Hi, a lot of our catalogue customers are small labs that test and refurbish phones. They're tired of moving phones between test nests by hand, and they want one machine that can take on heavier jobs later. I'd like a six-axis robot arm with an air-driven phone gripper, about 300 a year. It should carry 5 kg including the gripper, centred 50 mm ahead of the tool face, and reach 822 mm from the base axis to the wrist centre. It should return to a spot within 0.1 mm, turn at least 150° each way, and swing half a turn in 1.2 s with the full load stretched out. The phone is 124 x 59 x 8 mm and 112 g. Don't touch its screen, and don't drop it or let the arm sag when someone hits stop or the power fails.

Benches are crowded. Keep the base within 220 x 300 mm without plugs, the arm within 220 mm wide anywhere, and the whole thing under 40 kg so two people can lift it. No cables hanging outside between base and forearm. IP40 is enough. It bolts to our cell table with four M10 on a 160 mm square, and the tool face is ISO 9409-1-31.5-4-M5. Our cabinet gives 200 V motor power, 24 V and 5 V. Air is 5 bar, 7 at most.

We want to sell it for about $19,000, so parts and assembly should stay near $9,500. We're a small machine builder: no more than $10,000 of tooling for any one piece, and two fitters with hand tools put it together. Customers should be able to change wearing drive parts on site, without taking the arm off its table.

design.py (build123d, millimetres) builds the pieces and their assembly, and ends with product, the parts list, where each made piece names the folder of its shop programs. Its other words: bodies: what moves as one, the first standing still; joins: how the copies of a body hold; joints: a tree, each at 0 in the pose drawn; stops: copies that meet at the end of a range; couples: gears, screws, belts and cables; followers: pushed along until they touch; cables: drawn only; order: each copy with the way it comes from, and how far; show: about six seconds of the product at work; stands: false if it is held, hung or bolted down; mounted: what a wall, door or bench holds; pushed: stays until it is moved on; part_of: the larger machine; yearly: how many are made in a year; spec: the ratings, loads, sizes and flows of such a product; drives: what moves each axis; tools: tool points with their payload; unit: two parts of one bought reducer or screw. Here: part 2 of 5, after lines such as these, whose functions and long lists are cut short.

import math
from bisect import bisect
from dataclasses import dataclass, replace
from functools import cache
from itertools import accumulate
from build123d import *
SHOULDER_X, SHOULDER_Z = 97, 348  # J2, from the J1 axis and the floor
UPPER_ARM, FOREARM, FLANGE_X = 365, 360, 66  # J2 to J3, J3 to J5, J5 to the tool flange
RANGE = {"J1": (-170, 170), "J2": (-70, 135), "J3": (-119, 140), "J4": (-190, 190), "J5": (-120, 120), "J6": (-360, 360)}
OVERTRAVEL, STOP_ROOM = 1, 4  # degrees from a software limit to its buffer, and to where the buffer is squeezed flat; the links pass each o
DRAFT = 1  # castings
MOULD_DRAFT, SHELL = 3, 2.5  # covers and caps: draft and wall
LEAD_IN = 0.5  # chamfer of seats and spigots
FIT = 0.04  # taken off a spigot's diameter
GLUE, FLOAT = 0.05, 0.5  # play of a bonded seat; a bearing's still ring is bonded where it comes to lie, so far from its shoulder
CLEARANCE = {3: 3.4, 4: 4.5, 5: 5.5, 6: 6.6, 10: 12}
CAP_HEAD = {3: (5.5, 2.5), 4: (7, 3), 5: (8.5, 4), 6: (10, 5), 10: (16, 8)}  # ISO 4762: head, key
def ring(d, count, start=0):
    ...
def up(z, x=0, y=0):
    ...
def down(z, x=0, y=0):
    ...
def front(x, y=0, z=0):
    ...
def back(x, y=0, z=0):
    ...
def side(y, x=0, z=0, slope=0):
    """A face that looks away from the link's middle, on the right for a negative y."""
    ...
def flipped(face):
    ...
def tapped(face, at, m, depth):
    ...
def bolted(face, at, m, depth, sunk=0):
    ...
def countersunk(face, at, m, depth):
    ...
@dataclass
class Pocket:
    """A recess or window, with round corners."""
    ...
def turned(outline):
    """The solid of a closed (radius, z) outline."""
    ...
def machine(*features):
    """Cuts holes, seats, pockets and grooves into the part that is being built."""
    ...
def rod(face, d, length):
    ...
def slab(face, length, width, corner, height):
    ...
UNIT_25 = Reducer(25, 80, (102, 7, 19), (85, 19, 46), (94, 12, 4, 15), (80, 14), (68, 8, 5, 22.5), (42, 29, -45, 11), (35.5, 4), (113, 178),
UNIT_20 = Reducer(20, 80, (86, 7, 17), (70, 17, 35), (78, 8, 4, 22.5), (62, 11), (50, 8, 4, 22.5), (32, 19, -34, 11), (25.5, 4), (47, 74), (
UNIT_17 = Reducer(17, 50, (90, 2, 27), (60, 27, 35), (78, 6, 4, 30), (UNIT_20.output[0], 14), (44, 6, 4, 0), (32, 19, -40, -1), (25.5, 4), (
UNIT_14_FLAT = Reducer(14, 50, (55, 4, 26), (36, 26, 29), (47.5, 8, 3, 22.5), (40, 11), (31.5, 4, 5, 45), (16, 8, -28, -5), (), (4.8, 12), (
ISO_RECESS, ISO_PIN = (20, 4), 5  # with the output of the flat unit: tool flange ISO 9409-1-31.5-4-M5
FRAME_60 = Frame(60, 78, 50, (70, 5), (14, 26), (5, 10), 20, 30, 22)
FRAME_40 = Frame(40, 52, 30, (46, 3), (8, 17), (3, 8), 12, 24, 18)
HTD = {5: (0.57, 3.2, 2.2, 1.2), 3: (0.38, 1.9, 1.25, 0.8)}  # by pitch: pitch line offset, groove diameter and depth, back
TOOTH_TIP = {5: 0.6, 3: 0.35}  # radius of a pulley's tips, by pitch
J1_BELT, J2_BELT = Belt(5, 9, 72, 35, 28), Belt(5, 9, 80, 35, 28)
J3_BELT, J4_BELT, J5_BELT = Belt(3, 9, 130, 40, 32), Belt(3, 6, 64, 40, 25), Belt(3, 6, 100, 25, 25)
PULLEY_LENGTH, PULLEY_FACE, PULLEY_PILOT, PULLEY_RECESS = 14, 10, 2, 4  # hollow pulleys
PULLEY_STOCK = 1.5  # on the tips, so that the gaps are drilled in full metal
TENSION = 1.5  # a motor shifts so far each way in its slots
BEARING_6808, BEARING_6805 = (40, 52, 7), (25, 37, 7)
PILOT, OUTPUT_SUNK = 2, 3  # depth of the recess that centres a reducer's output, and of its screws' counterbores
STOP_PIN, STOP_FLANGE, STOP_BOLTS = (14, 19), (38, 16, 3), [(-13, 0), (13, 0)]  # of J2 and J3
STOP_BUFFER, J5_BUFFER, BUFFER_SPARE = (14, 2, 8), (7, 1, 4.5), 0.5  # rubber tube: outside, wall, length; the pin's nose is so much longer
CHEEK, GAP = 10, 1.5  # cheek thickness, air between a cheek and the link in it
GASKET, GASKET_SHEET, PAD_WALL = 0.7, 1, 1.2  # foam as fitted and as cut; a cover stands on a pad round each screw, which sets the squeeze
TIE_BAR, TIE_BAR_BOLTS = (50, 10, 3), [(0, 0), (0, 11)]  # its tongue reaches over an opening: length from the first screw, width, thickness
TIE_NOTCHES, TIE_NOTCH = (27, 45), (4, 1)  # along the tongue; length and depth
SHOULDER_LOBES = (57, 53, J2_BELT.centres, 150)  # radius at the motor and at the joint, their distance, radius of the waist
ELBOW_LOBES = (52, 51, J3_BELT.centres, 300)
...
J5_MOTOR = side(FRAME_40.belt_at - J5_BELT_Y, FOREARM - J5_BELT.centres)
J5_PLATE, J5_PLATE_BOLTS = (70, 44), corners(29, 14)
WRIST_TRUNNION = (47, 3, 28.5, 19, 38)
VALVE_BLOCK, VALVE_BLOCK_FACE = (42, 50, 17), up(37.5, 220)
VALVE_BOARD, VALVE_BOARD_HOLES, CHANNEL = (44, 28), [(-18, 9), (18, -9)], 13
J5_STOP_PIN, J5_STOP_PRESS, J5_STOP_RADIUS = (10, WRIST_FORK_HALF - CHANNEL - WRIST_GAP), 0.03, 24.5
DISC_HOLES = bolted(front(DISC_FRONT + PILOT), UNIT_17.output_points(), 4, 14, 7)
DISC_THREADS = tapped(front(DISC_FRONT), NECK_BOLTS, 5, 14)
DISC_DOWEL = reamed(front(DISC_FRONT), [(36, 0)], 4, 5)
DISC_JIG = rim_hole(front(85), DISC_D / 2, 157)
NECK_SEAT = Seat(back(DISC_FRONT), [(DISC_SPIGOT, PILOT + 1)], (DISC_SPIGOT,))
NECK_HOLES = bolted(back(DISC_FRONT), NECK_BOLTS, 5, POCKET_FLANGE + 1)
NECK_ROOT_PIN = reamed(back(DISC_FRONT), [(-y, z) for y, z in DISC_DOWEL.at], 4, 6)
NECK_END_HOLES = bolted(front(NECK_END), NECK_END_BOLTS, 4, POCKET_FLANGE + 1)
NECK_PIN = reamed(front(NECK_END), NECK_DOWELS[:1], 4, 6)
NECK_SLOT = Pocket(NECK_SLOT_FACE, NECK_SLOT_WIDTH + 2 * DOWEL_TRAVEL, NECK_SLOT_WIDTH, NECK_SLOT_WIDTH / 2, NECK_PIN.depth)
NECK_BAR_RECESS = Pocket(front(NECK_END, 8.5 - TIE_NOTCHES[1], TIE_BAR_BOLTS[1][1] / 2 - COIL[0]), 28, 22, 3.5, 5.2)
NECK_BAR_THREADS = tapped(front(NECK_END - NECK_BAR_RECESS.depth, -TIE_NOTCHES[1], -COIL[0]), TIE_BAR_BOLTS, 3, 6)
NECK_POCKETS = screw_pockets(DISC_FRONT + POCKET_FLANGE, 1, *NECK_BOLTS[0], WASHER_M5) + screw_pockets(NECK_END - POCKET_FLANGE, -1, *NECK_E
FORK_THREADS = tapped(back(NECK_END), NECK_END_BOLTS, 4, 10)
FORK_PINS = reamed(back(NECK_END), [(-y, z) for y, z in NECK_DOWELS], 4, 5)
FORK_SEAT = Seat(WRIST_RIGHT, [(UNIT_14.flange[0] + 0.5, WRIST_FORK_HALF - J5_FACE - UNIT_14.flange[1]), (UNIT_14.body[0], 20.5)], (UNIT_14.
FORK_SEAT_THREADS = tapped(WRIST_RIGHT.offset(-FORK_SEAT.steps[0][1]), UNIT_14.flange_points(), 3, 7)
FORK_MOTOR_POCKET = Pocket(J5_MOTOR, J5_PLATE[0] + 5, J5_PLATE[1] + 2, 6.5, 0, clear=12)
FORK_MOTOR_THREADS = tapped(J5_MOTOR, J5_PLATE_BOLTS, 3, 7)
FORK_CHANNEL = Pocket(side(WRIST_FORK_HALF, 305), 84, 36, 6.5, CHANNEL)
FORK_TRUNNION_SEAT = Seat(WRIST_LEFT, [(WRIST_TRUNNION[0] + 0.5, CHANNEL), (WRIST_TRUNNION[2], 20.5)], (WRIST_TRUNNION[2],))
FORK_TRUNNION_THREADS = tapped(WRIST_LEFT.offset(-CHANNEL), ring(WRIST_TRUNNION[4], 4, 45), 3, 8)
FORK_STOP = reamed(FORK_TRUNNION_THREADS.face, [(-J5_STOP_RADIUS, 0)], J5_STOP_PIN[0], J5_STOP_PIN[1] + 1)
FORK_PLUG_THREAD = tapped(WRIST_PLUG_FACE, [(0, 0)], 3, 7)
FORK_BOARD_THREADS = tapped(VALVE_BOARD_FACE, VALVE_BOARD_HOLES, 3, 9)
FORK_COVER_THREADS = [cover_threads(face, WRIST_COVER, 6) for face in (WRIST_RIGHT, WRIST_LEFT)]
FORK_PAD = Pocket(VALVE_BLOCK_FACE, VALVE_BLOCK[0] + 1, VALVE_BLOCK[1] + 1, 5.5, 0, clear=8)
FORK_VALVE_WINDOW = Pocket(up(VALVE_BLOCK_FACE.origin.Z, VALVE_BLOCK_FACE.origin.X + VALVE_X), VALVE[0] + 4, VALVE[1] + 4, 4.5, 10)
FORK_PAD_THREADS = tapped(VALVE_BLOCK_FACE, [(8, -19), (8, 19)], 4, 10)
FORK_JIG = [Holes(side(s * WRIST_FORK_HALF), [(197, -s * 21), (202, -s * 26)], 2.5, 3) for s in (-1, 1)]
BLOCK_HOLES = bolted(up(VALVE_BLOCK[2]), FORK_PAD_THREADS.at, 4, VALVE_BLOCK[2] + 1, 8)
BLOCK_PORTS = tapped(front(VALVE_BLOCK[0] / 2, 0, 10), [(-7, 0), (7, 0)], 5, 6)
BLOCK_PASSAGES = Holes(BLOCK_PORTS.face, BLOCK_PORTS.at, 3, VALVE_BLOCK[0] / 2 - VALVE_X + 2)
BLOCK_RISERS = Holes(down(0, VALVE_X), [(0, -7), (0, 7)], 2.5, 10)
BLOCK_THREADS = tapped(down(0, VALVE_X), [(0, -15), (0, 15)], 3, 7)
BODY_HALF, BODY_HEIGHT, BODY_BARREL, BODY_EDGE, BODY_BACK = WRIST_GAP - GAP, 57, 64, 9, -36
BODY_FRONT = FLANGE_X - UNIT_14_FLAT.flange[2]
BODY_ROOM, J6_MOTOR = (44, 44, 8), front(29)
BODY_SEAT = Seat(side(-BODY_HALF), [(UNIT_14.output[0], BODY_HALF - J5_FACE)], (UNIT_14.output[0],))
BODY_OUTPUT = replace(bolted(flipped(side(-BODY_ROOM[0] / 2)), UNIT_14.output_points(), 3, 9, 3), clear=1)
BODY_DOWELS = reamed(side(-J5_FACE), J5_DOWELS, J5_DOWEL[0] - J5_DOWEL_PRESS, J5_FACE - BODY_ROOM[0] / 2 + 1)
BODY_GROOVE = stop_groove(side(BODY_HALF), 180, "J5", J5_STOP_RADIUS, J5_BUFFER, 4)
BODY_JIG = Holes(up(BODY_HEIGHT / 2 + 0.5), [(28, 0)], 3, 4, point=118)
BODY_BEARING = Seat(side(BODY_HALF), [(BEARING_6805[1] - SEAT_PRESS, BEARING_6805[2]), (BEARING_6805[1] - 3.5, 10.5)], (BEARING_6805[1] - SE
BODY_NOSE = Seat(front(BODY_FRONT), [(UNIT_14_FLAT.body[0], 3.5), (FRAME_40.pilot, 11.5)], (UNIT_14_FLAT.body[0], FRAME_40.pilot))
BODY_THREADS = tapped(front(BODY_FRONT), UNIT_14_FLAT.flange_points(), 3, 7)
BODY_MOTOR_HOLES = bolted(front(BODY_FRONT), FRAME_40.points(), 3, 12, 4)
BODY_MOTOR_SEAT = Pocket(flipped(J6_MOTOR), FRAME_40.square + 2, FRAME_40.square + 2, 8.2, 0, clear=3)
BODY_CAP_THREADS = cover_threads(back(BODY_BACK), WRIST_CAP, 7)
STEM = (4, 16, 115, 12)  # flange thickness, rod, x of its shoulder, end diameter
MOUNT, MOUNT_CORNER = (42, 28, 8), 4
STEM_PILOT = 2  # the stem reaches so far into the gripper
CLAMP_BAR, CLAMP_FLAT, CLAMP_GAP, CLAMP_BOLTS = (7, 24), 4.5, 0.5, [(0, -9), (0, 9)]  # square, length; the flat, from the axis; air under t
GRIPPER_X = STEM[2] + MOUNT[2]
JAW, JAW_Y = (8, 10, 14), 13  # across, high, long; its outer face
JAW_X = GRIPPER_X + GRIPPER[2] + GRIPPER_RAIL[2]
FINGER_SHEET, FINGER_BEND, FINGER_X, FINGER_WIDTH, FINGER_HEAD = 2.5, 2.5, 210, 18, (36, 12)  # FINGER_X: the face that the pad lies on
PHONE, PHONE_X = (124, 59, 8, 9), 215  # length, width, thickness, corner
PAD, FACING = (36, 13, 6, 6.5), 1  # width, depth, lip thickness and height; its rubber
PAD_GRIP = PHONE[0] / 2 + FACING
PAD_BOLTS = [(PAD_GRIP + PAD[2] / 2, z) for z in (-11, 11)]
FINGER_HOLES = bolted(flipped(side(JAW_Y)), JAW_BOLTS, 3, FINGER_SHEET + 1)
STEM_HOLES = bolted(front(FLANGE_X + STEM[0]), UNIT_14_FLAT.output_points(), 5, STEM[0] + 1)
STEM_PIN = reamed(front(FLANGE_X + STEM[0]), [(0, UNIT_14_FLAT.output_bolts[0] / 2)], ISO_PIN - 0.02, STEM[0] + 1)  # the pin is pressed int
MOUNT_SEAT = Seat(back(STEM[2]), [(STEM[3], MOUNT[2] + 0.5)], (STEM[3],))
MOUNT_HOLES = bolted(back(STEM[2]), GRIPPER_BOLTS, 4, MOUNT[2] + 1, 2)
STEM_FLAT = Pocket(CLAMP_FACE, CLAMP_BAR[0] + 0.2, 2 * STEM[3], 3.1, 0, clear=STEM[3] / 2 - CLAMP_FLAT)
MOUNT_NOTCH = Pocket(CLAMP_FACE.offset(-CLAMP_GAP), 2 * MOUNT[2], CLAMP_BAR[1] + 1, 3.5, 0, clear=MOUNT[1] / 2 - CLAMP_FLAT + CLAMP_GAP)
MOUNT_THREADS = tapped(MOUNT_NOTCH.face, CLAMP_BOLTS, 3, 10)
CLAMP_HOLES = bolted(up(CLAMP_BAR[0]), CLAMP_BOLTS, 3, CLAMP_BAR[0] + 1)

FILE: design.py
PAD_THREADS = tapped(back(FINGER_X), [(-y, z) for y, z in PAD_BOLTS], 3, 7)


# ================================================================ outlines and bodies
def rounded(points, face=Plane.XY):
    """A closed outline through (x, y, corner radius)."""
    with BuildSketch() as sketch:
        with BuildLine():
            Polyline([p[:2] for p in points], close=True)
        make_face()
        for x, y, r in points:
            if r:
                fillet(sketch.vertices().sort_by_distance((x, y, 0))[0], r)
    outline = sketch.face()
    return face * (outline if outline.normal_at().Z > 0 else -outline)


def lobed(lobes, grow=0):
    """Two lobes and a hollow waist; the joint's lobe is at the origin, the motor's on -x."""
    r1, r2, length, waist = lobes[0] + grow, lobes[1] + grow, lobes[2], lobes[3] - grow
    along = ((r1 + waist) ** 2 - (r2 + waist) ** 2 + length**2) / (2 * length)
    motor, centre = Vector(-length, 0), Vector(along - length, math.sqrt((r1 + waist) ** 2 - along**2))
    a, b = motor + (centre - motor).normalized() * r1, centre.normalized() * r2
    with BuildSketch() as sketch:
        with BuildLine():
            ThreePointArc((b.X, -b.Y), (r2, 0), b)
            ThreePointArc(b, (centre.X, centre.Y - waist), a)
            ThreePointArc(a, (-length - r1, 0), (a.X, -a.Y))
            ThreePointArc((a.X, -a.Y), (centre.X, waist - centre.Y), (b.X, -b.Y))
        make_face()
    return sketch.face()


def grown(outline, by):
    return Face(outline.outer_wire().offset_2d(by)) if by else outline


def shoulder_outline(grow=0):
    return lobed(SHOULDER_LOBES, grow)


def elbow_outline(grow=0):
    return lobed(ELBOW_LOBES, grow)


def wrist_outline(grow=0):
    return grown(rounded([(x, -y, r) for x, y, r in WRIST_OUTLINE] + WRIST_OUTLINE[::-1]), grow)


def cap_outline(size):
    return lambda grow=0: Pocket(Plane.XY, size[0] + 2 * grow, size[1] + 2 * grow, size[2] + grow, 0).outline()


def squared(outline, start, end, half, blend):
    """A cheek's outline with a square root, from x = start."""
    with BuildSketch() as sketch:
        add(outline)
        with Locations(((start + end) / 2, 0)):
            Rectangle(end - start, 2 * half)
        fillet([v for v in sketch.vertices() if abs(abs(v.Y) - half) < 1e-4 and v.X > start + 1], blend)
    return sketch.face()


def lean(height):
    return height * math.tan(math.radians(DRAFT))


def drawn(outline, half):
    """An outline in x and z, drawn to both sides of the parting at y = 0 with draft."""
    with BuildPart() as body:
        extrude(Plane.XZ * outline, half, both=True, taper=DRAFT)
    return body.part


def section(x, high, right, left, n):
    """A superellipse across x, with draft from the parting at y = 0. n: 2 is an ellipse, 6 nearly square."""
    edges = []
    for wide in (left, -right):
        draft = 1.5 * lean(abs(wide))
        turns = [k * math.pi / 400 for k in range(401)]
        rise = [math.sin(t) ** (2 / n) if 0 < k < 400 else 0 for k, t in enumerate(turns)]
        fine = [Vector(x, wide * r, (high - draft * r) * math.copysign(abs(math.cos(t)) ** (2 / n), math.cos(t))) for t, r in zip(turns, rise)]
        run = [0, *accumulate((b - a).length for a, b in zip(fine, fine[1:]))]
        spots = [(bisect(run, s := run[-1] * k / 12) - 1, s) for k in range(1, 12)]
        points = [fine[0], *(fine[i] + (fine[i + 1] - fine[i]) * ((s - run[i]) / (run[i + 1] - run[i])) for i, s in spots), fine[-1]]
        ways = [Vector(0, way * wide, -draft).normalized() * (run[-1] / 12) for way in (1, -1)]
        edges.append(Edge.make_spline(points, ways, parameters=list(range(13)), scale=False))
    return Wire(edges)


def lofted(rows, count=14):
    """A smooth solid through the rows, on curves that never overshoot them."""
    steps = [b[0] - a[0] for a, b in zip(rows, rows[1:])]
    rates = [[(v - u) / h for u, v in zip(a, b)] for a, b, h in zip(rows, rows[1:], steps)]
    slopes = [rates[0], *([2 * p * q / (p + q) if p * q > 0 else 0 for p, q in zip(a, b)] for a, b in zip(rates, rates[1:])), rates[-1]]
    sections = []
    for i in range(count):
        x = rows[0][0] + i * sum(steps) / (count - 1)
        k = min(bisect([r[0] for r in rows], x) - 1, len(steps) - 1)
        t, h = (x - rows[k][0]) / steps[k], steps[k]
        sections.append(section(*((1 + 2 * t) * (1 - t) ** 2 * a + t * (1 - t) ** 2 * h * p + t * t * (3 - 2 * t) * b + t * t * (t - 1) * h * q
                                  for a, b, p, q in zip(rows[k], rows[k + 1], slopes[k], slopes[k + 1]))))
    return Solid.make_loft(sections)


def along_x(outline):
    """The solid of a closed (radius, x) outline, about the x axis."""
    return Solid.revolve(Face(Wire.make_polygon([(x, r, 0) for r, x in outline])), 360, Axis.X)


PRINT = 20  # a room reaches so far out of each opening: the core's prints


# ================================================================ pedestal
def rear_box(back_x, width, top, round_back, edge, bottom=0):
    with BuildPart() as box:
        extrude(rounded([(0, -width / 2, 0), (0, width / 2, 0), (back_x, width / 2, 0), (back_x, -width / 2, 0)], up(bottom)), top - bottom, taper=DRAFT)
        fillet(box.faces().sort_by(Axis.Z)[-1].edges().sort_by(Axis.X)[0], round_back)
        fillet([e for e in box.edges() if abs(e.center().Y) > width / 3 and e.center().Z > bottom + 1 and e.center().X < -10], edge)
    return box.part


@cache
def pedestal_skin():
    with BuildPart() as foot:
        with BuildSketch():
            RectangleRounded(FOOT, FOOT, FOOT_CORNER)
        extrude(amount=FOOT_HEIGHT, taper=DRAFT)
        fillet(foot.faces().sort_by(Axis.Z)[-1].edges(), 2)
    with BuildPart() as skin:
        with BuildSketch():
            Circle(PEDESTAL_D / 2)
        extrude(amount=PEDESTAL_TOP, taper=DRAFT)
        fillet(skin.edges().sort_by(Axis.Z)[-1], 4)
        for body, blend in ((rear_box(BOX_BACK, BOX_WIDTH, BOX_TOP, BOX_ROUND, BOX_EDGE), BOX_BLEND), (foot.part, FOOT_BLEND)):
            add(body)
            fillet([seam for seam in skin.edges(Select.NEW) if seam.center().Z > 1], blend)
    return skin.part


@cache
def pedestal_room():
    with BuildPart() as room:
        with BuildSketch(up(-PRINT)):
            Circle(PEDESTAL_D / 2 - PEDESTAL_WALL + lean(PRINT))
        extrude(amount=PEDESTAL_TOP - DECK + PRINT, taper=DRAFT)
        fillet(room.edges().sort_by(Axis.Z)[-1], 4)
        add(rear_box(BOX_BACK + PEDESTAL_WALL + 1, BOX_WIDTH - 2 * PEDESTAL_WALL, BOX_CEILING, BOX_ROUND - 10, 18, -PRINT))
        add(rod(up(BOX_CEILING), COLLAR_SPIGOT - 6, PEDESTAL_TOP - BOX_CEILING + PRINT))
    return room.part


def floor_outline(grow=0):
    d, width, end, _ = FLOOR_PLATE
    with BuildSketch() as sketch:
        Circle(d / 2 + grow)
        add(rounded([(0, -width / 2 - grow, 0), (0, width / 2 + grow, 0), (end - grow, width / 2 + grow, 8 + grow), (end - grow, -width / 2 - grow, 8 + grow)]))
        fillet([v for v in sketch.vertices() if -d / 2 < v.X < -1], 10 - grow)
    return sketch.face()


def make_pedestal():
    with BuildPart() as pedestal:
        add(pedestal_skin())
        add(pedestal_room(), mode=Mode.SUBTRACT)
        extrude(floor_outline(0.5), FLOOR_RECESS, dir=(0, 0, 1), mode=Mode.SUBTRACT)
        machine(PEDESTAL_SEAT, PEDESTAL_THREADS, PEDESTAL_DOWEL, FOOT_HOLES, FOOT_SPOTS, FOOT_DOWELS, *POST_RECESSES, *POST_SLOTS, POST_SPOTS, EARTH_THREAD, EARTH_SPOT, FLOOR_THREADS)
        machine(PANEL_RECESS, PANEL_WINDOW, PANEL_THREADS, HATCH_RECESS, HATCH_WINDOW, HATCH_THREADS, PEDESTAL_JIG, PEDESTAL_FLAT, PEDESTAL_FLAT_HOLES)
    return pedestal.part


# Turned pieces are given by their outside and inside, each as (radius, place on the axis) from one end to the other.
COLLAR_OUTSIDE = [(COLLAR_SPIGOT / 2 - 0.1 - LEAD_IN, J1_WEB), (COLLAR_SPIGOT / 2 - 0.1, J1_WEB + LEAD_IN), (COLLAR_SPIGOT / 2 - 0.1, PEDESTAL_TOP), (COLLAR_D / 2 - LEAD_IN, PEDESTAL_TOP),
                  (COLLAR_D / 2, PEDESTAL_TOP + LEAD_IN), (COLLAR_D / 2, TURRET_BOTTOM - SEAL_HEIGHT), (SEAL_BORE / 2, TURRET_BOTTOM - SEAL_HEIGHT), (SEAL_BORE / 2, COLLAR_TOP - LEAD_IN), (SEAL_BORE / 2 - LEAD_IN, COLLAR_TOP)]
COLLAR_INSIDE = [(UNIT_25.shaft[0] / 2 + 1.5, J1_WEB), (UNIT_25.shaft[0] / 2 + 1.5, J1_FACE), (UNIT_25.output[0] / 2, J1_FACE), (UNIT_25.output[0] / 2, J1_FACE + PILOT - LEAD_IN),
                 (UNIT_25.output[0] / 2 + LEAD_IN, J1_FACE + PILOT), (COLLAR_CUP / 2, J1_FACE + PILOT), (COLLAR_CUP / 2, COLLAR_TOP - LEAD_IN), (COLLAR_CUP / 2 + LEAD_IN, COLLAR_TOP)]


def lathe_section(outside, inside, face=Plane.XZ):
    return rounded([(r, z, 0) for r, z in outside + inside[::-1]], face)


ABOUT_X = Plane((0, 0, 0), (0, 1, 0), (0, 0, -1))  # radius along y, axis along x


def make_base_collar():
    with BuildPart() as collar:
        revolve(lathe_section(COLLAR_OUTSIDE, COLLAR_INSIDE), Axis.Z)
        machine(COLLAR_HOLES, COLLAR_GROOVE, COLLAR_DOWEL, COLLAR_OUTPUT, COLLAR_JIG)
    return collar.part


def curved_bar(arc, width, height):
    """It lies in the J1 stop's groove, about the J1 axis."""
    with BuildPart() as bar:
        with BuildSketch():
            SlotArc(Edge.make_circle(J1_STOP_RADIUS, start_angle=180 - arc, end_angle=180 + arc), width)
        extrude(amount=height)
    return bar.part


def make_j1_stop_slider():
    return curved_bar(J1_SLIDER_ARC, *J1_SLIDER)


def make_j1_stop_buffer():
    return curved_bar(J1_BUFFER_ARC, J1_BUFFER_WIDTH, J1_BUFFER_HEIGHT)


def sleeve(d, wall, length):
    with BuildPart() as tube:
        with BuildSketch():
            Circle(d / 2)
            Circle(d / 2 - wall, mode=Mode.SUBTRACT)
        extrude(amount=length)
    return tube.part


def make_felt_ring():
    return sleeve(COLLAR_D - 0.5, (COLLAR_D - 0.5 - SEAL_BORE) / 2, SEAL_FELT)


SLEEVE_OUTSIDE = [(J1_SLEEVE[0] / 2 - LEAD_IN, J1_SLEEVE[4] - J1_SLEEVE[2]), (J1_SLEEVE[0] / 2, J1_SLEEVE[4] - J1_SLEEVE[2] + LEAD_IN), (J1_SLEEVE[0] / 2, 0), (J1_SLEEVE[3] / 2, 0), (J1_SLEEVE[3] / 2, J1_SLEEVE[4])]
SLEEVE_INSIDE = [(J1_SLEEVE[1] / 2 + 0.5, J1_SLEEVE[4] - J1_SLEEVE[2]), (J1_SLEEVE[1] / 2, J1_SLEEVE[4] - J1_SLEEVE[2] + 1.5), (J1_SLEEVE[1] / 2, J1_SLEEVE[4] - 1.5), (J1_SLEEVE[1] / 2 + 1.5, J1_SLEEVE[4])]
SLEEVE_HOLES = bolted(up(J1_SLEEVE[4]), J1_SLEEVE_BOLTS, 3, J1_SLEEVE[4] + 1)


def make_base_sleeve():
    with BuildPart() as sleeve:
        revolve(lathe_section(SLEEVE_OUTSIDE, SLEEVE_INSIDE), Axis.Z)
        machine(SLEEVE_HOLES)
    return sleeve.part


def motor_plate(outline, slots, slot_angle=0):
    with BuildPart() as plate:
        with BuildSketch():
            add(outline)
            Circle(FRAME_40.pilot / 2 + 0.2, mode=Mode.SUBTRACT)
            with Locations(*FRAME_40.points()):
                Circle(CLEARANCE[3] / 2, mode=Mode.SUBTRACT)
            with Locations(*slots):
                SlotCenterToCenter(2 * TENSION, CLEARANCE[3], rotation=slot_angle, mode=Mode.SUBTRACT)
        extrude(amount=SMALL_PLATE)
    return plate.part


def make_j1_motor_plate():
    with BuildPart() as plate:
        with BuildSketch():
            RectangleRounded(*J1_PLATE[:2], 8)
            with Locations(*J1_POSTS, *FRAME_60.points()):
                Circle(CLEARANCE[5] / 2, mode=Mode.SUBTRACT)
            Circle(FRAME_60.pilot / 2 + 0.2, mode=Mode.SUBTRACT)
        extrude(amount=J1_PLATE[2])
    return plate.part


def make_j4_motor_plate():  # forked round the harness
    axis, (left, left_top), (right, right_top) = J4_BELT.centres, J4_POSTS[0], J4_POSTS[2]
    outline = rounded([(right - 4.5, -20.5, 4), (left + 4.5, -20.5, 4), (left + 4.5, axis + left_top + 5.5, 3), (left - 5, axis + left_top + 5.5, 3), (left - 5, axis - 16, 10),
                       (right + 4.5, axis - 16, 10), (right + 4.5, axis + right_top + 5.5, 3), (right - 4.5, axis + right_top + 5.5, 3)])
    return motor_plate(outline, [(y, z + axis) for y, z in J4_POSTS], 90)


def make_j5_motor_plate():
    return motor_plate(Pocket(Plane.XY, *J5_PLATE, 6, 0).outline(), J5_PLATE_BOLTS)


FLOOR_HOLES = countersunk(down(0), FLOOR_SCREWS, 4, FLOOR_PLATE[3] + 1)
FLOOR_SADDLE_FACE = Plane((*FLOOR_SADDLE, FLOOR_PLATE[3]), (0, 1, 0), (0, 0, 1))
FLOOR_SADDLE_THREADS = tapped(FLOOR_SADDLE_FACE, [(0, -CLAMP_SPAN / 2), (0, CLAMP_SPAN / 2)], 3, FLOOR_PLATE[3] + 1.5)
BACKUP_BOARD_THREADS = tapped(up(FLOOR_PLATE[3], *BACKUP_BOARD_AT), BACKUP_BOARD_HOLES, 3, FLOOR_PLATE[3] + 1.5)
POWER_BOARD_THREADS = tapped(up(FLOOR_PLATE[3], *POWER_BOARD_AT), POWER_BOARD_HOLES, 3, FLOOR_PLATE[3] + 1.5)
EARTH_BAR_THREADS = tapped(up(FLOOR_PLATE[3], *EARTH_BAR_AT), EARTH_BAR_BOLTS, 4, FLOOR_PLATE[3] + 1.5)
FLOOR_FEATURES = FLOOR_HOLES, FLOOR_SADDLE_THREADS, BACKUP_BOARD_THREADS, POWER_BOARD_THREADS, EARTH_BAR_THREADS


def make_bottom_plate():
    with BuildPart() as plate:
        extrude(floor_outline(), FLOOR_PLATE[3], dir=(0, 0, 1))
        machine(*FLOOR_FEATURES)
    return plate.part


def make_connector_panel():
    with BuildPart() as panel:
        with BuildSketch():
            RectangleRounded(*PANEL[:2], 6)
            for points, d in ((PANEL_THREADS.at + [PANEL_EARTH], CLEARANCE[4]), (PANEL_FITTINGS, BULKHEAD_D + 0.3),
                              (PANEL_SOCKETS[:1], SOCKET_D[0] + 0.3), (PANEL_SOCKETS[1:], SOCKET_D[1] + 0.3)):
                with Locations(*points):
                    Circle(d / 2, mode=Mode.SUBTRACT)
        extrude(amount=PANEL[2])
    return panel.part


HOLDER_THREADS = tapped(down(0), [(-17, 0), (17, 0)], 3, HATCH[2] + 1.5)


def make_battery_hatch():
    with BuildPart() as hatch:
        with BuildSketch():
            RectangleRounded(*HATCH[:2], 4)
            with Locations(*HATCH_THREADS.at):
                Circle(CLEARANCE[3] / 2, mode=Mode.SUBTRACT)
        extrude(amount=HATCH[2])
        machine(HOLDER_THREADS)
    return hatch.part


def bare_board(size, holes):
    with BuildPart() as board:
        with BuildSketch():
            RectangleRounded(*size, 2)
            with Locations(*holes):
                Circle(1.6, mode=Mode.SUBTRACT)
        extrude(amount=BOARD)
    return board.part


def make_backup_board():
    return bare_board(BACKUP_BOARD, BACKUP_BOARD_HOLES)


def make_power_board():
    return bare_board(POWER_BOARD, POWER_BOARD_HOLES)


def make_valve_board():
    return bare_board(VALVE_BOARD, VALVE_BOARD_HOLES)


def make_tie_bar():
    length, width, thick = TIE_BAR
    half, top = width / 2, TIE_BAR_BOLTS[1][1] + width / 2
    with BuildPart() as bar:
        with BuildSketch():
            add(rounded([(-half, -half, 3.5), (length, -half, 2), (length, half, 2), (half, half, 3), (half, top, 3.5), (-half, top, 3.5)]))
            with Locations(*TIE_BAR_BOLTS):
                Circle(CLEARANCE[3] / 2, mode=Mode.SUBTRACT)
            with Locations(*[(x, y) for x in TIE_NOTCHES for y in (-half, half)]):
                RectangleRounded(TIE_NOTCH[0], 2 * TIE_NOTCH[1], 0.2, mode=Mode.SUBTRACT)
        extrude(amount=thick)
    return bar.part

# ================================================================ turret and hub
@cache
def turret_skin():
    with BuildPart() as skin:
        add(drawn(rounded(TURRET_PROFILE), TURRET_HALF))
        fillet([e for e in skin.faces().filter_by(Axis.Y).edges() if e.center().Z > TURRET_PROFILE[2][1]], TURRET_EDGE)
        with BuildSketch(up(J1_SEAT_Z)) as plan:  # the front is bowed
            with BuildLine():
                bow = ThreePointArc((TURRET_FRONT - 8, -TURRET_HALF), (TURRET_FRONT, 0), (TURRET_FRONT - 8, TURRET_HALF))
                Polyline(bow @ 1, (TURRET_BACK, TURRET_HALF), (TURRET_BACK, -TURRET_HALF), bow @ 0)
            make_face()
            fillet(plan.vertices().group_by(Axis.X)[-1], TURRET_CORNER)
        extrude(amount=SHOULDER_Z, mode=Mode.INTERSECT)
        split(bisect_by=up(TURRET_BOTTOM))
        add(turned([(0, TURRET_BOTTOM), (COLLAR_D / 2 - 0.5, TURRET_BOTTOM), (COLLAR_D / 2 - 0.5, TURRET_BOTTOM + TURRET_FOOT), (TURRET_HALF - 5, TURRET_BOTTOM + 3 * TURRET_FOOT), (0, TURRET_BOTTOM + 3 * TURRET_FOOT)]))
        add(rod(up(J1_SEAT_Z), UNIT_25.flange[0], TURRET_BOTTOM - J1_SEAT_Z))
        extrude(SHOULDER_LEFT.offset(-CHEEK) * shoulder_outline(SHOULDER_RIM), CHEEK, taper=DRAFT)
    return skin.part


@cache
def turret_room():
    inner, right, reach = TURRET_HALF - TURRET_WALL, TURRET_HALF - TURRET_DRIVE_WALL, TURRET_WALL + CHEEK + PRINT
    with BuildPart() as room:
        extrude(rounded(TURRET_ROOM, Plane.XZ.offset(right)), -right - inner)
        fillet(room.faces().filter_by(Axis.Y).edges(), 3)
        add(slab(side(4 - right, J2_MOTOR_X, J2_MOTOR_Z), *MOTOR_WINDOW, TURRET_DRIVE_WALL + 3 + PRINT))
        with BuildSketch(side(inner - 1, J2_MOTOR_X, J2_MOTOR_Z)):  # for the motor's tail and the harness
            RectangleRounded(*MOTOR_WINDOW)
            with Locations((34, -3)):
                RectangleRounded(36, 28, 12)
        extrude(amount=reach)
        add(slab(back(TURRET_ROOM[0][0] + 1, 0, TURRET_CAP_Z), 80, 78, 10, 13 + PRINT))
        add(rod(up(J1_SEAT_Z - PRINT), UNIT_25.body[0] - 5, TURRET_ROOM[0][1] - J1_SEAT_Z + PRINT + 1))
    return room.part


def make_turret():
    with BuildPart() as turret:
        add(turret_skin())
        add(turret_room(), mode=Mode.SUBTRACT)
        machine(TURRET_SEAT, TURRET_THREADS, TURRET_GROOVE, TURRET_CHEEK_THREADS, TURRET_DOWELS, *TURRET_LEFT.values(), TURRET_ZERO, TURRET_CAP_THREADS, TURRET_BAR_THREADS, TURRET_EARTH_THREAD, TURRET_JIG)
    return turret.part


def make_shoulder_cheek():
    outside, slots, inside = SHOULDER_CHEEK
    with BuildPart() as cheek:
        extrude(SHOULDER_RIGHT.offset(-CHEEK) * shoulder_outline(SHOULDER_RIM), CHEEK + BELT_WALL[0])
        extrude(SHOULDER_RIGHT * shoulder_outline(-BELT_WALL[1]), BELT_WALL[0], mode=Mode.SUBTRACT)
        machine(*inside, *outside, *slots)
    return cheek.part


def trunnion_profile(sizes, bearing, neck_length):
    """About z, with the flange's seat at 0 and the journal below it."""
    flange, thick, neck, bore, _ = sizes
    end, shoulder, journal, neck = -neck_length - bearing[2], FLOAT - neck_length, (bearing[0] - GLUE) / 2, (neck - FIT) / 2
    return ([(journal - LEAD_IN, end), (journal, end + LEAD_IN), (journal, shoulder), (neck - 0.3, shoulder), (neck, shoulder + 0.3), (neck, 0), (flange / 2, 0), (flange / 2, thick - LEAD_IN), (flange / 2 - LEAD_IN, thick)],
            [(bore / 2 + 1, end), (bore / 2, end + 1), (bore / 2, thick - 3), (bore / 2 + 3, thick)])


TRUNNION_PROFILE = trunnion_profile(TRUNNION, BEARING_6808, CHEEK - TRUNNION[1] + GAP)
WRIST_TRUNNION_PROFILE = trunnion_profile(WRIST_TRUNNION, BEARING_6805, FORK_TRUNNION_THREADS.face.origin.Y - BODY_HALF)
TRUNNION_HOLES = countersunk(up(TRUNNION[1]), ring(TRUNNION[4], 4, 45), 4, TRUNNION[1] + 0.5)
WRIST_TRUNNION_HOLES = countersunk(up(WRIST_TRUNNION[1]), FORK_TRUNNION_THREADS.at, 3, WRIST_TRUNNION[1] + 0.5)
TRUNNION_JACKS = tapped(up(TRUNNION[1]), ring(TRUNNION[4], 2, 90), 4, TRUNNION[1] + 1.5)  # screws in them lift it out
WRIST_TRUNNION_JACKS = tapped(up(WRIST_TRUNNION[1]), ring(WRIST_TRUNNION[4], 2, 90), 3, WRIST_TRUNNION[1] + 1.5)


def make_trunnion():
    with BuildPart() as trunnion:
        revolve(lathe_section(*TRUNNION_PROFILE), Axis.Z)
        machine(TRUNNION_HOLES, TRUNNION_JACKS)
    return trunnion.part


def make_wrist_trunnion():
    with BuildPart() as trunnion:
        revolve(lathe_section(*WRIST_TRUNNION_PROFILE), Axis.Z)
        machine(WRIST_TRUNNION_HOLES, WRIST_TRUNNION_JACKS)
    return trunnion.part


STOP_HOLES = countersunk(up(0), STOP_BOLTS, 4, STOP_FLANGE[2] + 0.5)


def make_stop_pin():
    (length, width, thick), (nose, reach) = STOP_FLANGE, stop_nose(STOP_BUFFER)
    with BuildPart() as pin:
        with BuildSketch():
            SlotOverall(length, width)
        extrude(amount=-thick)
        add(rod(down(0), STOP_PIN[0] - FIT, STOP_PIN[1] - reach))
        add(rod(down(0), nose, STOP_PIN[1]))
        chamfer(pin.edges().sort_by(Axis.Z)[0], LEAD_IN)
        machine(STOP_HOLES)
    return pin.part


def make_stop_buffer():
    return sleeve(*STOP_BUFFER)


def j5_stop_profile():
    """About z, with the inside of the fork at 0 and the nose below it."""
    (nose, reach), body, length = stop_nose(J5_BUFFER), (J5_STOP_PIN[0] + J5_STOP_PRESS) / 2, J5_STOP_PIN[1]
    return [(nose / 2 - LEAD_IN, -reach), (nose / 2, LEAD_IN - reach), (nose / 2, 0), (body - 0.3, 0), (body, 0.3), (body, length)], [(0, -reach), (0, length)]


def make_j5_stop_pin():
    with BuildPart() as pin:
        revolve(lathe_section(*j5_stop_profile()), Axis.Z)
    return pin.part


def make_j5_stop_buffer():
    return sleeve(*J5_BUFFER)


@cache
def hub_skin():
    with BuildPart() as skin:
        add(slab(front(0), ROOT_OUTLINE[0], ROOT_OUTLINE[1] + 1, ROOT_OUTLINE[2], HUB_FACE))
        add(drawn(Pocket(Plane.XY, 2 * HUB_D, ROOT_OUTLINE[1] + 0.9, 5, 0).outline(), HUB_HALF + 1), mode=Mode.INTERSECT)
        add(drawn(Face(Wire.make_circle(HUB_D / 2)), HUB_HALF))
        split(bisect_by=back(HUB_FACE))
    return skin.part


@cache
def hub_room():
    seat, bore, inside = HUB_SEAT.steps[0][1] - HUB_HALF, UNIT_25.body[0] / 2 - 2.5, HUB_D / 2 - 7
    left, mouth = BEARING_6808[1] / 2 - 4, UNIT_25.flange[0] / 2 - 2
    outline = [(0, -HUB_HALF - PRINT, 0), (mouth, -HUB_HALF - PRINT, 0), (mouth, seat - 2, 4), (bore, seat - 2, 0), (bore, seat + 13, 0), (inside, seat + 13, 6),
               (inside, HUB_HALF - 13, 6), (left, HUB_HALF - 13, 0), (left, HUB_HALF + PRINT, 0), (0, HUB_HALF + PRINT, 0)]
    with BuildPart() as room:
        revolve(rounded(outline), Axis.Y)
        add(rod(front(20), ROOT_SPIGOTS[0] - 5, HUB_FACE))
    return room.part


def make_shoulder_hub():
    with BuildPart() as hub:
        add(hub_skin())
        add(hub_room(), mode=Mode.SUBTRACT)
        machine(HUB_SEAT, HUB_THREADS, HUB_BEARING, HUB_GROOVE, HUB_ZERO, HUB_FLANGE_SEAT, HUB_FLANGE_THREADS, HUB_DOWEL)
    return hub.part


def pulley_profile(belt, unit):
    """A hollow pulley's blank about z, from the end that sits on the reducer's input."""
    rim, hub = belt.radii[0] - HTD[belt.pitch][0] + PULLEY_STOCK, belt.radii[0] - HTD[belt.pitch][0] - HTD[belt.pitch][2] - 0.2
    pilot, bore, recess, teeth = unit.shaft[0] / 2, unit.shaft[1] / 2, unit.input_bolts[0] / 2 + 3.1, PULLEY_LENGTH - PULLEY_FACE
    return ([(hub, 0), (hub, teeth), (rim, teeth), (rim, PULLEY_LENGTH)],
            [(pilot + 0.3, 0), (pilot, 0.3), (pilot, PULLEY_PILOT), (bore, PULLEY_PILOT), (bore, PULLEY_LENGTH - PULLEY_RECESS), (recess, PULLEY_LENGTH - PULLEY_RECESS), (recess, PULLEY_LENGTH)])


def pulley_grooves(belt, teeth):
    offset, d, depth, _ = HTD[belt.pitch]
    return ring(2 * (teeth * belt.pitch / math.tau - offset - depth) + d, teeth)


def toothed(belt, teeth):
    """An HTD pulley's section: round gaps that flare into round tips."""
    offset, groove, _, _ = HTD[belt.pitch]
    tip = teeth * belt.pitch / math.tau - offset
    with BuildSketch() as sketch:
        Circle(tip)
        with Locations(*pulley_grooves(belt, teeth)):
            Circle(groove / 2, mode=Mode.SUBTRACT)
        fillet([v for v in sketch.vertices() if math.hypot(v.X, v.Y) > tip - 0.01], TOOTH_TIP[belt.pitch])
    return sketch.face()


def pulley_bolts(unit):
    return bolted(up(PULLEY_LENGTH - PULLEY_RECESS), ring(*unit.input_bolts), 3, PULLEY_LENGTH - PULLEY_RECESS - 1)


def hollow_pulley(belt, unit):
    with BuildPart() as pulley:
        revolve(lathe_section(*pulley_profile(belt, unit)), Axis.Z)
        extrude(toothed(belt, belt.driven), PULLEY_LENGTH, dir=(0, 0, 1), mode=Mode.INTERSECT)
        machine(pulley_bolts(unit))
    return pulley.part


def make_pulley_5m():  # HTD 5M, 35 teeth
    return hollow_pulley(J1_BELT, UNIT_25)


def make_pulley_3m():  # HTD 3M, 40 teeth
    return hollow_pulley(J3_BELT, UNIT_20)


# ================================================================ upper arm and elbow
def make_arm_flange():
    with BuildPart() as flange:
        add(slab(front(HUB_FACE), *ROOT_OUTLINE, ARM_ROOT - HUB_FACE))
        for face, d in zip((back(HUB_FACE), front(ARM_ROOT)), ROOT_SPIGOTS):
            add(rod(face, d - FIT, ROOT_SPIGOT_LENGTH))
            chamfer(flange.edges().sort_by(Axis(face.origin, face.z_dir))[-1], LEAD_IN)
        machine(ROOT_SEAT, ROOT_HOLES, ROOT_THREADS, ROOT_PIN)
    return flange.part


def fork_outline(grow, start=FORK_ROOT):
    return squared(Pos(UPPER_ARM, 0) * elbow_outline(grow), start, J3_MOTOR_X, FORK_ROOT_HALF + grow - ELBOW_RIM, 40)


def scoop(wall=0):
    return Pos(UPPER_ARM, 0) * Rot(0, RANGE["J3"][1] + STOP_ROOM, 0) * along_x([(0, ARM_SCOOP[0][1]), *((r + wall, x) for r, x in ARM_SCOOP), (0, ARM_SCOOP[-1][1] + 3 * wall)])


@cache
def fork_gap():
    """Where the elbow housing swings."""
    with BuildPart() as gap:
        with BuildSketch(flipped(side(FORK_HALF, UPPER_ARM))):
            Circle(FORK_CROTCH)
        extrude(amount=2 * FORK_HALF + CHEEK + 1)
        add(scoop())
    return gap.part


@cache
def upper_arm_skin():
    outer = FORK_HALF + CHEEK
    with BuildPart() as skin:
        add(drawn(fork_outline(ELBOW_RIM + lean(outer), FORK_ROOT - 5), outer))
        split(bisect_by=front(FORK_ROOT))
        split(bisect_by=flipped(side(-FORK_HALF)))
        add(fork_gap(), mode=Mode.SUBTRACT)
        add(lofted(WAIST))
    return skin.part


@cache
def upper_arm_room():
    right, left = FORK_HALF - 9, FORK_HALF + 1
    with BuildPart() as room:
        with BuildSketch(side(-right)):
            add(fork_outline(ELBOW_RIM - ARM_WALL))
            split(bisect_by=front(FORK_ROOT + 16))
            with Locations((UPPER_ARM, 0)):
                Circle(FORK_CROTCH + ARM_WALL, mode=Mode.SUBTRACT)
        extrude(amount=-right - left)
        across = room.edges().filter_by(Axis.Y).group_by(Axis.X)
        fillet(across[0] + across[-1], 4)
        fillet(room.faces().filter_by(Axis.Y).edges(), 2.5)
        add(scoop(SCOOP_WALL), mode=Mode.SUBTRACT)
        add(lofted(WAIST_ROOM))
        add(slab(side(1 - right, J3_MOTOR_X), *MOTOR_WINDOW, 10 + PRINT))
        add(slab(side(left - 1, J3_MOTOR_X - 3), MOTOR_WINDOW[0] + 6, *MOTOR_WINDOW[1:], 10 + PRINT))  # the motor comes out this way
    return room.part


def make_upper_arm():
    with BuildPart() as arm:
        add(upper_arm_skin())
        add(upper_arm_room(), mode=Mode.SUBTRACT)
        machine(ARM_SEAT, ARM_HOLES, ARM_ROOT_DOWEL, *ARM_POCKETS, ARM_CHEEK_THREADS, ARM_DOWELS, *ARM_LEFT.values(), ARM_EARTH_THREAD)
    return arm.part


def elbow_cheek_outline():
    return fork_outline(ELBOW_RIM, FORK_ROOT + 0.5)


def make_elbow_cheek():
    outside, slots, inside = ELBOW_CHEEK
    with BuildPart() as cheek:
        extrude(side(-FORK_HALF) * elbow_cheek_outline(), CHEEK)
        machine(*inside, *outside, *slots, ELBOW_CHEEK_JIG)
    return cheek.part


@cache
def elbow_skin():
    with BuildPart() as skin:
        add(drawn(rounded(ELBOW_PROFILE), ELBOW_HALF))
        fillet([e for e in skin.faces().filter_by(Axis.Y).edges() if e.center().X < ELBOW_FRONT + 5], ELBOW_EDGE)
        split(bisect_by=front(ELBOW_BACK))
        split(bisect_by=back(ELBOW_FRONT))
    return skin.part


@cache
def elbow_room():
    seat = ELBOW_SEAT.steps[0][1] - ELBOW_HALF
    with BuildPart() as room:
        extrude(rounded(ELBOW_ROOM, Plane.XZ), ELBOW_ROOM_HALF, both=True)
        fillet(room.faces().filter_by(Axis.Y).edges(), 3)
        add(slab(side(ELBOW_BOSS[1], 0, 12), ELBOW_BOSS[0] + 10, ELBOW_BOSS[0] + 24, 20, PRINT), mode=Mode.SUBTRACT)
        add(rod(side(ELBOW_BOSS[1] + 1), UNIT_20.body[0] - 5, PRINT))
        add(rod(side(seat - 2), UNIT_20.flange[0] - 4, ELBOW_HALF + seat + PRINT))
        add(rod(side(ELBOW_ROOM_HALF - 1), BEARING_6808[1] - 8, ELBOW_HALF - ELBOW_ROOM_HALF + PRINT))
        add(rod(front(ELBOW_ROOM[1][0] - 1), UNIT_17.body[0] - 5, 11 + PRINT))
        add(slab(back(ELBOW_ROOM[0][0] + 16, 0, ELBOW_CAP_Z), *ELBOW_OPENING, 26 + PRINT))
    return room.part


def make_elbow_housing():
    with BuildPart() as housing:
        add(elbow_skin())
        add(elbow_room(), mode=Mode.SUBTRACT)
        machine(ELBOW_SEAT, ELBOW_THREADS, ELBOW_BEARING, ELBOW_GROOVE, ELBOW_ROLL_SEAT, ELBOW_ROLL_THREADS, ELBOW_CAP_THREADS, ELBOW_BAR_THREADS, ELBOW_JIG)
    return housing.part


# ================================================================ forearm and wrist
DISC_BACK = J4_FACE - 1.5
DISC_OUTSIDE = [(DISC_D / 2 - LEAD_IN, DISC_BACK), (DISC_D / 2, DISC_BACK + LEAD_IN), (DISC_D / 2, DISC_FRONT - LEAD_IN), (DISC_D / 2 - LEAD_IN, DISC_FRONT), ((DISC_SPIGOT - FIT) / 2, DISC_FRONT),
                ((DISC_SPIGOT - FIT) / 2, DISC_FRONT + PILOT - LEAD_IN), ((DISC_SPIGOT - FIT) / 2 - LEAD_IN, DISC_FRONT + PILOT)]
DISC_INSIDE = [(UNIT_17.output[0] / 2 + 0.3, DISC_BACK), (UNIT_17.output[0] / 2, DISC_BACK + 0.3), (UNIT_17.output[0] / 2, J4_FACE), ((J4_SLEEVE[0] + GLUE) / 2, J4_FACE),
               ((J4_SLEEVE[0] + GLUE) / 2, DISC_FRONT + PILOT - LEAD_IN), ((J4_SLEEVE[0] + GLUE) / 2 + LEAD_IN, DISC_FRONT + PILOT)]


def make_forearm_flange():
    with BuildPart() as disc:
        revolve(lathe_section(DISC_OUTSIDE, DISC_INSIDE, ABOUT_X), Axis.X)
        machine(DISC_HOLES, DISC_THREADS, DISC_DOWEL, DISC_JIG)
    return disc.part


def make_forearm_sleeve():
    d, (width, depth) = J4_SLEEVE[0], SLEEVE_GROOVE
    groove = sleeve(d, depth, width)
    with BuildPart() as tube:
        add(sleeve(*J4_SLEEVE))
        with Locations(*[(0, 0, z) for z in SLEEVE_GROOVES]):
            add(groove, mode=Mode.SUBTRACT)
    return tube.part


def mouth_profile():
    """About z, with the tube's end at 0. The inside starts with the bead, and its last span is the bell's arc."""
    (d, bore, length, bell), seat, crest = MOUTH, (J4_SLEEVE[0] + MOUTH_PLAY) / 2, J4_SLEEVE[0] / 2 - MOUTH_BEAD
    foot, slope = -SLEEVE_GROOVES[0], math.tan(math.radians(MOUTH_FLANK))
    outside = [(seat + MOUTH_WALL, -length), (seat + MOUTH_WALL, 0), (d / 2, 0), (d / 2, bell)]
    bead = [(crest + LEAD_IN, -length), (crest, LEAD_IN / slope - length), (crest, foot - (seat - crest) / slope), (seat, foot)]
    return outside, [*bead, (seat, 0), (bore / 2, 0), (bore / 2 + bell, bell)]


def make_sleeve_mouth():
    outside, (*seat, lip) = mouth_profile()
    with BuildPart() as mouth:
        with BuildSketch(Plane.XZ):
            with BuildLine():
                Polyline(lip, *outside[::-1], *seat)
                RadiusArc(seat[-1], lip, MOUTH[3])
            make_face()
        revolve(axis=Axis.Z)
        with BuildSketch():
            with PolarLocations(J4_SLEEVE[0] / 2, MOUTH_FINGERS):
                Rectangle(MOUTH[0] - J4_SLEEVE[0], MOUTH_SLIT)
        extrude(amount=-MOUTH[2], mode=Mode.SUBTRACT)
    return mouth.part


@cache
def neck_skin():
    (waist_x, waist), rim = NECK_WAIST, DISC_D / 2 - 1
    with BuildPart() as skin:
        with BuildSketch():
            with BuildLine():
                Polyline((NECK_END, NECK_FLARE), (NECK_END, 0), (DISC_FRONT, 0), (DISC_FRONT, rim), (DISC_FRONT + POCKET_FLANGE, rim))
                Spline((DISC_FRONT + POCKET_FLANGE, rim), (waist_x, waist), (waist_x + 22, waist + 10), (NECK_END, NECK_FLARE), tangents=((1, -0.7), (1, 0.55)))
            make_face()
        revolve(axis=Axis.X)
        top = [(waist_x - 14, waist + 1.5), (NECK_END + 5, WRIST_ROOT_HALF + 1.3), (NECK_END + 5, 80), (waist_x - 14, 80)]
        for s in (1, -1):  # flats above and below, leaning from the parting
            with BuildPart(mode=Mode.SUBTRACT):
                extrude(rounded([(x, s * z, 0) for x, z in top], Plane.XZ), NECK_FLARE + 1, both=True, taper=-DRAFT)
        for s in (1, -1):  # flats at the sides
            extrude(rounded([(waist_x + 10, s * 39, 0), (NECK_END - POCKET_FLANGE, s * WRIST_FORK_HALF, 0), (NECK_END + 5, s * WRIST_FORK_HALF, 0), (NECK_END + 5, s * 80, 0), (waist_x + 10, s * 80, 0)]), 60, both=True, mode=Mode.SUBTRACT)
    return skin.part


@cache
def neck_room():
    return lofted(NECK_ROOM)


def make_forearm_neck():
    with BuildPart() as neck:
        add(neck_skin())
        add(neck_room(), mode=Mode.SUBTRACT)
        machine(NECK_SEAT, NECK_HOLES, NECK_ROOT_PIN, NECK_END_HOLES, NECK_PIN, NECK_SLOT, NECK_BAR_RECESS, NECK_BAR_THREADS, *NECK_POCKETS)
    return neck.part


@cache
def wrist_gap():
    """Where the wrist body swings; its arch leans back above and below, to let the flange pass."""
    def arch(z, apex):
        return up(z, FOREARM + apex + 90) * Pocket(Plane.XY, 180, 2 * WRIST_GAP, WRIST_GAP - 3, 0).outline()

    with BuildPart() as gap:
        loft([arch(*row) for row in WRIST_ARCH], ruled=True)
    return gap.part


@cache
def wrist_fork_block():
    grow = WRIST_RIM + lean(WRIST_FORK_HALF)
    with BuildPart() as block:
        add(drawn(squared(Pos(FOREARM, 0) * wrist_outline(grow), NECK_END - 5, NECK_END + 45, WRIST_ROOT_HALF + lean(WRIST_FORK_HALF), 30), WRIST_FORK_HALF))
        split(bisect_by=front(NECK_END))
    return block.part


@cache
def wrist_fork_skin():
    with BuildPart() as skin:
        add(wrist_fork_block())
        add(wrist_gap(), mode=Mode.SUBTRACT)
    return skin.part


@cache
def wrist_fork_room():
    x0, x1, y0, y1, z0, z1 = WRIST_ROOM
    with BuildPart() as room:
        extrude(rounded([(x0, z0, 4), (x1 - 22, z0, 6), (x1, -18, 6), (x1, 18, 6), (x1 - 10, z1, 6), (x0, z1, 4)], side(y0)), y0 - y1)
        fillet(room.faces().filter_by(Axis.Y).edges(), 2.5)
        add(slab(back(x0 + 5), 70, 50, 20, x0 - NECK_END + 5 + PRINT))
        add(slab(side(y0 + 1, J5_MOTOR.origin.X), 45, 43, 8, WRIST_FORK_HALF + y0 + PRINT))
        add(slab(side(y1 - 1, 238), 66, 48, 14, WRIST_FORK_HALF - y1 + PRINT))
    return room.part

def make_wrist_fork():
    with BuildPart() as fork:
        add(wrist_fork_skin())
        add(wrist_fork_room(), mode=Mode.SUBTRACT)
        machine(FORK_THREADS, FORK_PINS, FORK_SEAT, FORK_SEAT_THREADS, FORK_MOTOR_POCKET, FORK_MOTOR_THREADS, *FORK_COVER_THREADS, *FORK_JIG)
        machine(FORK_CHANNEL, FORK_TRUNNION_SEAT, FORK_TRUNNION_THREADS, FORK_STOP, FORK_PLUG_THREAD, FORK_BOARD_THREADS, FORK_PAD, FORK_VALVE_WINDOW, FORK_PAD_THREADS)
    return fork.part


BLOCK_BEVEL = 2.5


def make_valve_block():
    with BuildPart() as block:
        with BuildSketch():
            RectangleRounded(*VALVE_BLOCK[:2], 5)
        extrude(amount=VALVE_BLOCK[2])
        chamfer(block.faces().sort_by(Axis.Z)[-1].edges(), BLOCK_BEVEL)
        machine(BLOCK_HOLES, BLOCK_PORTS, BLOCK_PASSAGES, BLOCK_RISERS, BLOCK_THREADS)
    return block.part


@cache
def wrist_body_skin():
    nose = UNIT_14_FLAT.flange[0] / 2 + 0.5
    with BuildSketch() as profile:
        Rectangle(2 * BODY_FRONT + 40, BODY_HEIGHT + 1)
        Circle(BODY_BARREL / 2)
        fillet([v for v in profile.vertices() if abs(v.X) < BODY_BARREL / 2], 20)
    with BuildPart() as skin:
        add(drawn(profile.face(), BODY_HALF))
        fillet([e for e in skin.faces().filter_by(Axis.Y).edges() if abs(e.center().Z) > 1], BODY_EDGE)
        add(along_x([(0, BODY_BACK), (BODY_BARREL, BODY_BACK), (BODY_BARREL, 8), (nose + 1, BODY_FRONT - 4), (nose, BODY_FRONT), (0, BODY_FRONT)]), mode=Mode.INTERSECT)
    return skin.part


@cache
def wrist_body_room():
    with BuildPart() as room:
        add(slab(back(J6_MOTOR.origin.X - 2), *BODY_ROOM, J6_MOTOR.origin.X - BODY_BACK + PRINT))
        fillet(room.faces().sort_by(Axis.X)[-1].edges(), 2.5)
        add(rod(front(0), FRAME_40.pilot - 5, BODY_FRONT + PRINT))
    return room.part


def make_wrist_body():
    with BuildPart() as body:
        add(wrist_body_skin())
        add(wrist_body_room(), mode=Mode.SUBTRACT)
        machine(BODY_MOTOR_SEAT, BODY_NOSE, BODY_THREADS, BODY_MOTOR_HOLES, BODY_SEAT, BODY_OUTPUT, BODY_DOWELS, BODY_BEARING, BODY_GROOVE, BODY_CAP_THREADS, BODY_JIG)
    return body.part


# ================================================================ covers, caps and gaskets
def shell_body(outline, cover, wall=0, crown=None):
    """A drafted skirt, a bevel and a flat or faceted top; with a wall, the room inside."""
    slope = math.atan2(cover.bevel, cover.height - cover.skirt)
    skirt = cover.skirt - wall * math.tan(slope / 2)
    with BuildPart() as body:
        extrude(outline(-wall), skirt, dir=(0, 0, 1), taper=MOULD_DRAFT)
        extrude(body.faces().sort_by(Axis.Z)[-1], cover.height - wall - skirt, taper=math.degrees(slope))
        if crown:
            extrude(rounded([(x, z - wall + 0.001 * (z < cover.height) - 0.001, 0) for x, z in crown] + [(crown[-1][0], -5, 0), (crown[0][0], -5, 0)], Plane.XZ), 60, both=True, mode=Mode.INTERSECT)
    return body.part


def screw_notch(cover, grow, start):
    """The notch that a screw's head lies in, open to the side; grown by a wall, its boss."""
    r = CAP_HEAD[cover.screw][0] / 2 + 0.5 + grow
    with BuildPart() as notch:
        with BuildSketch(up(start, 6)):
            SlotCenterToCenter(12, 2 * r)
        extrude(amount=cover.height + 1 - start, taper=-1)
    return notch.part


def screw_pads(cover, grow=0):
    """Round each screw and out past the rim."""
    with BuildSketch() as pads:
        with Locations(*[Location((x, y), a) * Pos(6, 0) for x, y, a in cover.screws]):
            SlotCenterToCenter(12, CLEARANCE[cover.screw] + 2 * (PAD_WALL + grow))
    return pads.sketch


def shell_skin(outline, cover, crown=None):
    with BuildPart() as skin:
        add(shell_body(outline, cover, 0, crown))
        if cover.pads:
            extrude(screw_pads(cover) & outline(), cover.pads, dir=(0, 0, -1))
        with Locations(*[Location((x, y), a) for x, y, a in cover.screws]):
            add(screw_notch(cover, 0, cover.seat), mode=Mode.SUBTRACT)
        with Locations(*[(x, y, -cover.pads) for x, y, _ in cover.screws]):
            Cone(CLEARANCE[cover.screw] / 2, CLEARANCE[cover.screw] / 2 + lean(cover.seat), cover.pads + cover.seat, align=(Align.CENTER, Align.CENTER, Align.MIN), mode=Mode.SUBTRACT)
    return skin.part


def shell_room(outline, cover, crown=None):
    with BuildPart() as room:
        add(shell_body(outline, cover, SHELL, crown))
        with Locations(*[Location((x, y), a) for x, y, a in cover.screws]):
            add(screw_notch(cover, 1.6, 0), mode=Mode.SUBTRACT)
    return room.part


def shell(outline, cover, crown=None):
    with BuildPart() as moulding:
        add(shell_skin(outline, cover, crown))
        add(shell_room(outline, cover, crown), mode=Mode.SUBTRACT)
    return moulding.part


def make_shoulder_cover():
    return shell(shoulder_outline, SHOULDER_COVER)


def make_elbow_cover():
    return shell(elbow_outline, ELBOW_COVER)


def make_wrist_cover():
    return shell(wrist_outline, WRIST_COVER, WRIST_CROWN)


def make_turret_cap():
    return shell(cap_outline(TURRET_CAP_SIZE), TURRET_CAP)


def make_elbow_cap():
    return shell(cap_outline(ELBOW_CAP_SIZE), ELBOW_CAP)


def make_wrist_cap():
    return shell(cap_outline(WRIST_CAP_SIZE), WRIST_CAP)


def gasket(outline, cover):
    """It passes inside the screws."""
    with BuildPart() as seal:
        with BuildSketch():
            add(outline())
            add(outline(-4), mode=Mode.SUBTRACT)
            with Locations(*[s[:2] for s in cover.screws]):
                Circle(CLEARANCE[cover.screw] / 2 + PAD_WALL + 3.5)
            add(screw_pads(cover, 0.3), mode=Mode.SUBTRACT)
            add(outline(), mode=Mode.INTERSECT)
        extrude(amount=GASKET_SHEET)
    return seal.part


def make_shoulder_gasket():
    return gasket(shoulder_outline, SHOULDER_COVER)


def make_elbow_gasket():
    return gasket(elbow_outline, ELBOW_COVER)


def make_wrist_gasket():
    return gasket(wrist_outline, WRIST_COVER)


# ================================================================ tool
def stem_profile():
    thick, shank, shoulder, end = STEM
    pilot, flange, end, tip = (ISO_RECESS[0] - FIT) / 2, UNIT_14_FLAT.output[0] / 2 + 0.5, (end - FIT) / 2, GRIPPER_X + STEM_PILOT
    return ([(pilot - LEAD_IN, FLANGE_X - 3), (pilot, FLANGE_X - 3 + LEAD_IN), (pilot, FLANGE_X), (flange, FLANGE_X), (flange, FLANGE_X + thick), (shank / 2 + 1, FLANGE_X + thick), (shank / 2, FLANGE_X + thick + 1),
             (shank / 2, shoulder), (end, shoulder), (end, tip - LEAD_IN), (end - LEAD_IN, tip)], [(0, FLANGE_X - 3), (0, tip)])


def make_tool_stem():
    with BuildPart() as stem:
        revolve(lathe_section(*stem_profile(), ABOUT_X), Axis.X)
        machine(STEM_HOLES, STEM_PIN, STEM_FLAT)
    return stem.part


def make_gripper_mount():
    with BuildPart() as mount:
        add(slab(front(STEM[2]), *MOUNT[:2], MOUNT_CORNER, MOUNT[2]))
        machine(MOUNT_SEAT, MOUNT_HOLES, MOUNT_NOTCH, MOUNT_THREADS)
    return mount.part


def make_clamp_bar():
    with BuildPart() as bar:
        with BuildSketch():
            Rectangle(*CLAMP_BAR)
        extrude(amount=CLAMP_BAR[0])
        machine(CLAMP_HOLES)
    return bar.part


FINGER_TIP = PAD_GRIP + PAD[2] + 1


def make_finger():
    t, r, half = FINGER_SHEET, FINGER_BEND, FINGER_WIDTH / 2
    with BuildPart() as finger:
        extrude(rounded([(JAW_X + 0.5, JAW_Y, 0), (FINGER_X, JAW_Y, r + t), (FINGER_X, FINGER_TIP, 0), (FINGER_X - t, FINGER_TIP, 0), (FINGER_X - t, JAW_Y + t, r), (JAW_X + 0.5, JAW_Y + t, 0)]), half, both=True)
        add(slab(back(FINGER_X, FINGER_TIP - FINGER_HEAD[1] / 2), FINGER_HEAD[1], FINGER_HEAD[0], 3, t))
        machine(FINGER_HOLES, bolted(front(FINGER_X), PAD_BOLTS, 3, t + 1))
    return finger.part


def make_finger_pad():
    width, depth, lip, height = PAD
    with BuildPart() as pad:
        tip, grip = PAD_GRIP + lip, PAD_GRIP
        extrude(rounded([(FINGER_X, tip - depth, 0), (PHONE_X, tip - depth, 0), (PHONE_X, grip, 0), (PHONE_X + height, grip, 0), (PHONE_X + height, tip, 0), (FINGER_X, tip, 0)]), width / 2, both=True)
        machine(PAD_THREADS)
    return pad.part


def make_pad_facing():
    with BuildPart() as facing:
        with BuildSketch():
            Rectangle(PAD[3], PAD[0])
        extrude(amount=FACING)
    return facing.part


# ================================================================ bought: reducers
RUN = 0.3  # gap drawn between the fixed and the moving part of a unit
FLEXSPLINE = 0.8  # wall of the cup
BOTTOM = (Align.CENTER, Align.CENTER, Align.MIN)


def cup_room(unit):
    """Radius and floor of the room that the flexspline lies in."""
    return unit.cup / 2 or min(unit.output[0], unit.body[0]) / 2 - 3, -0.8 * unit.length
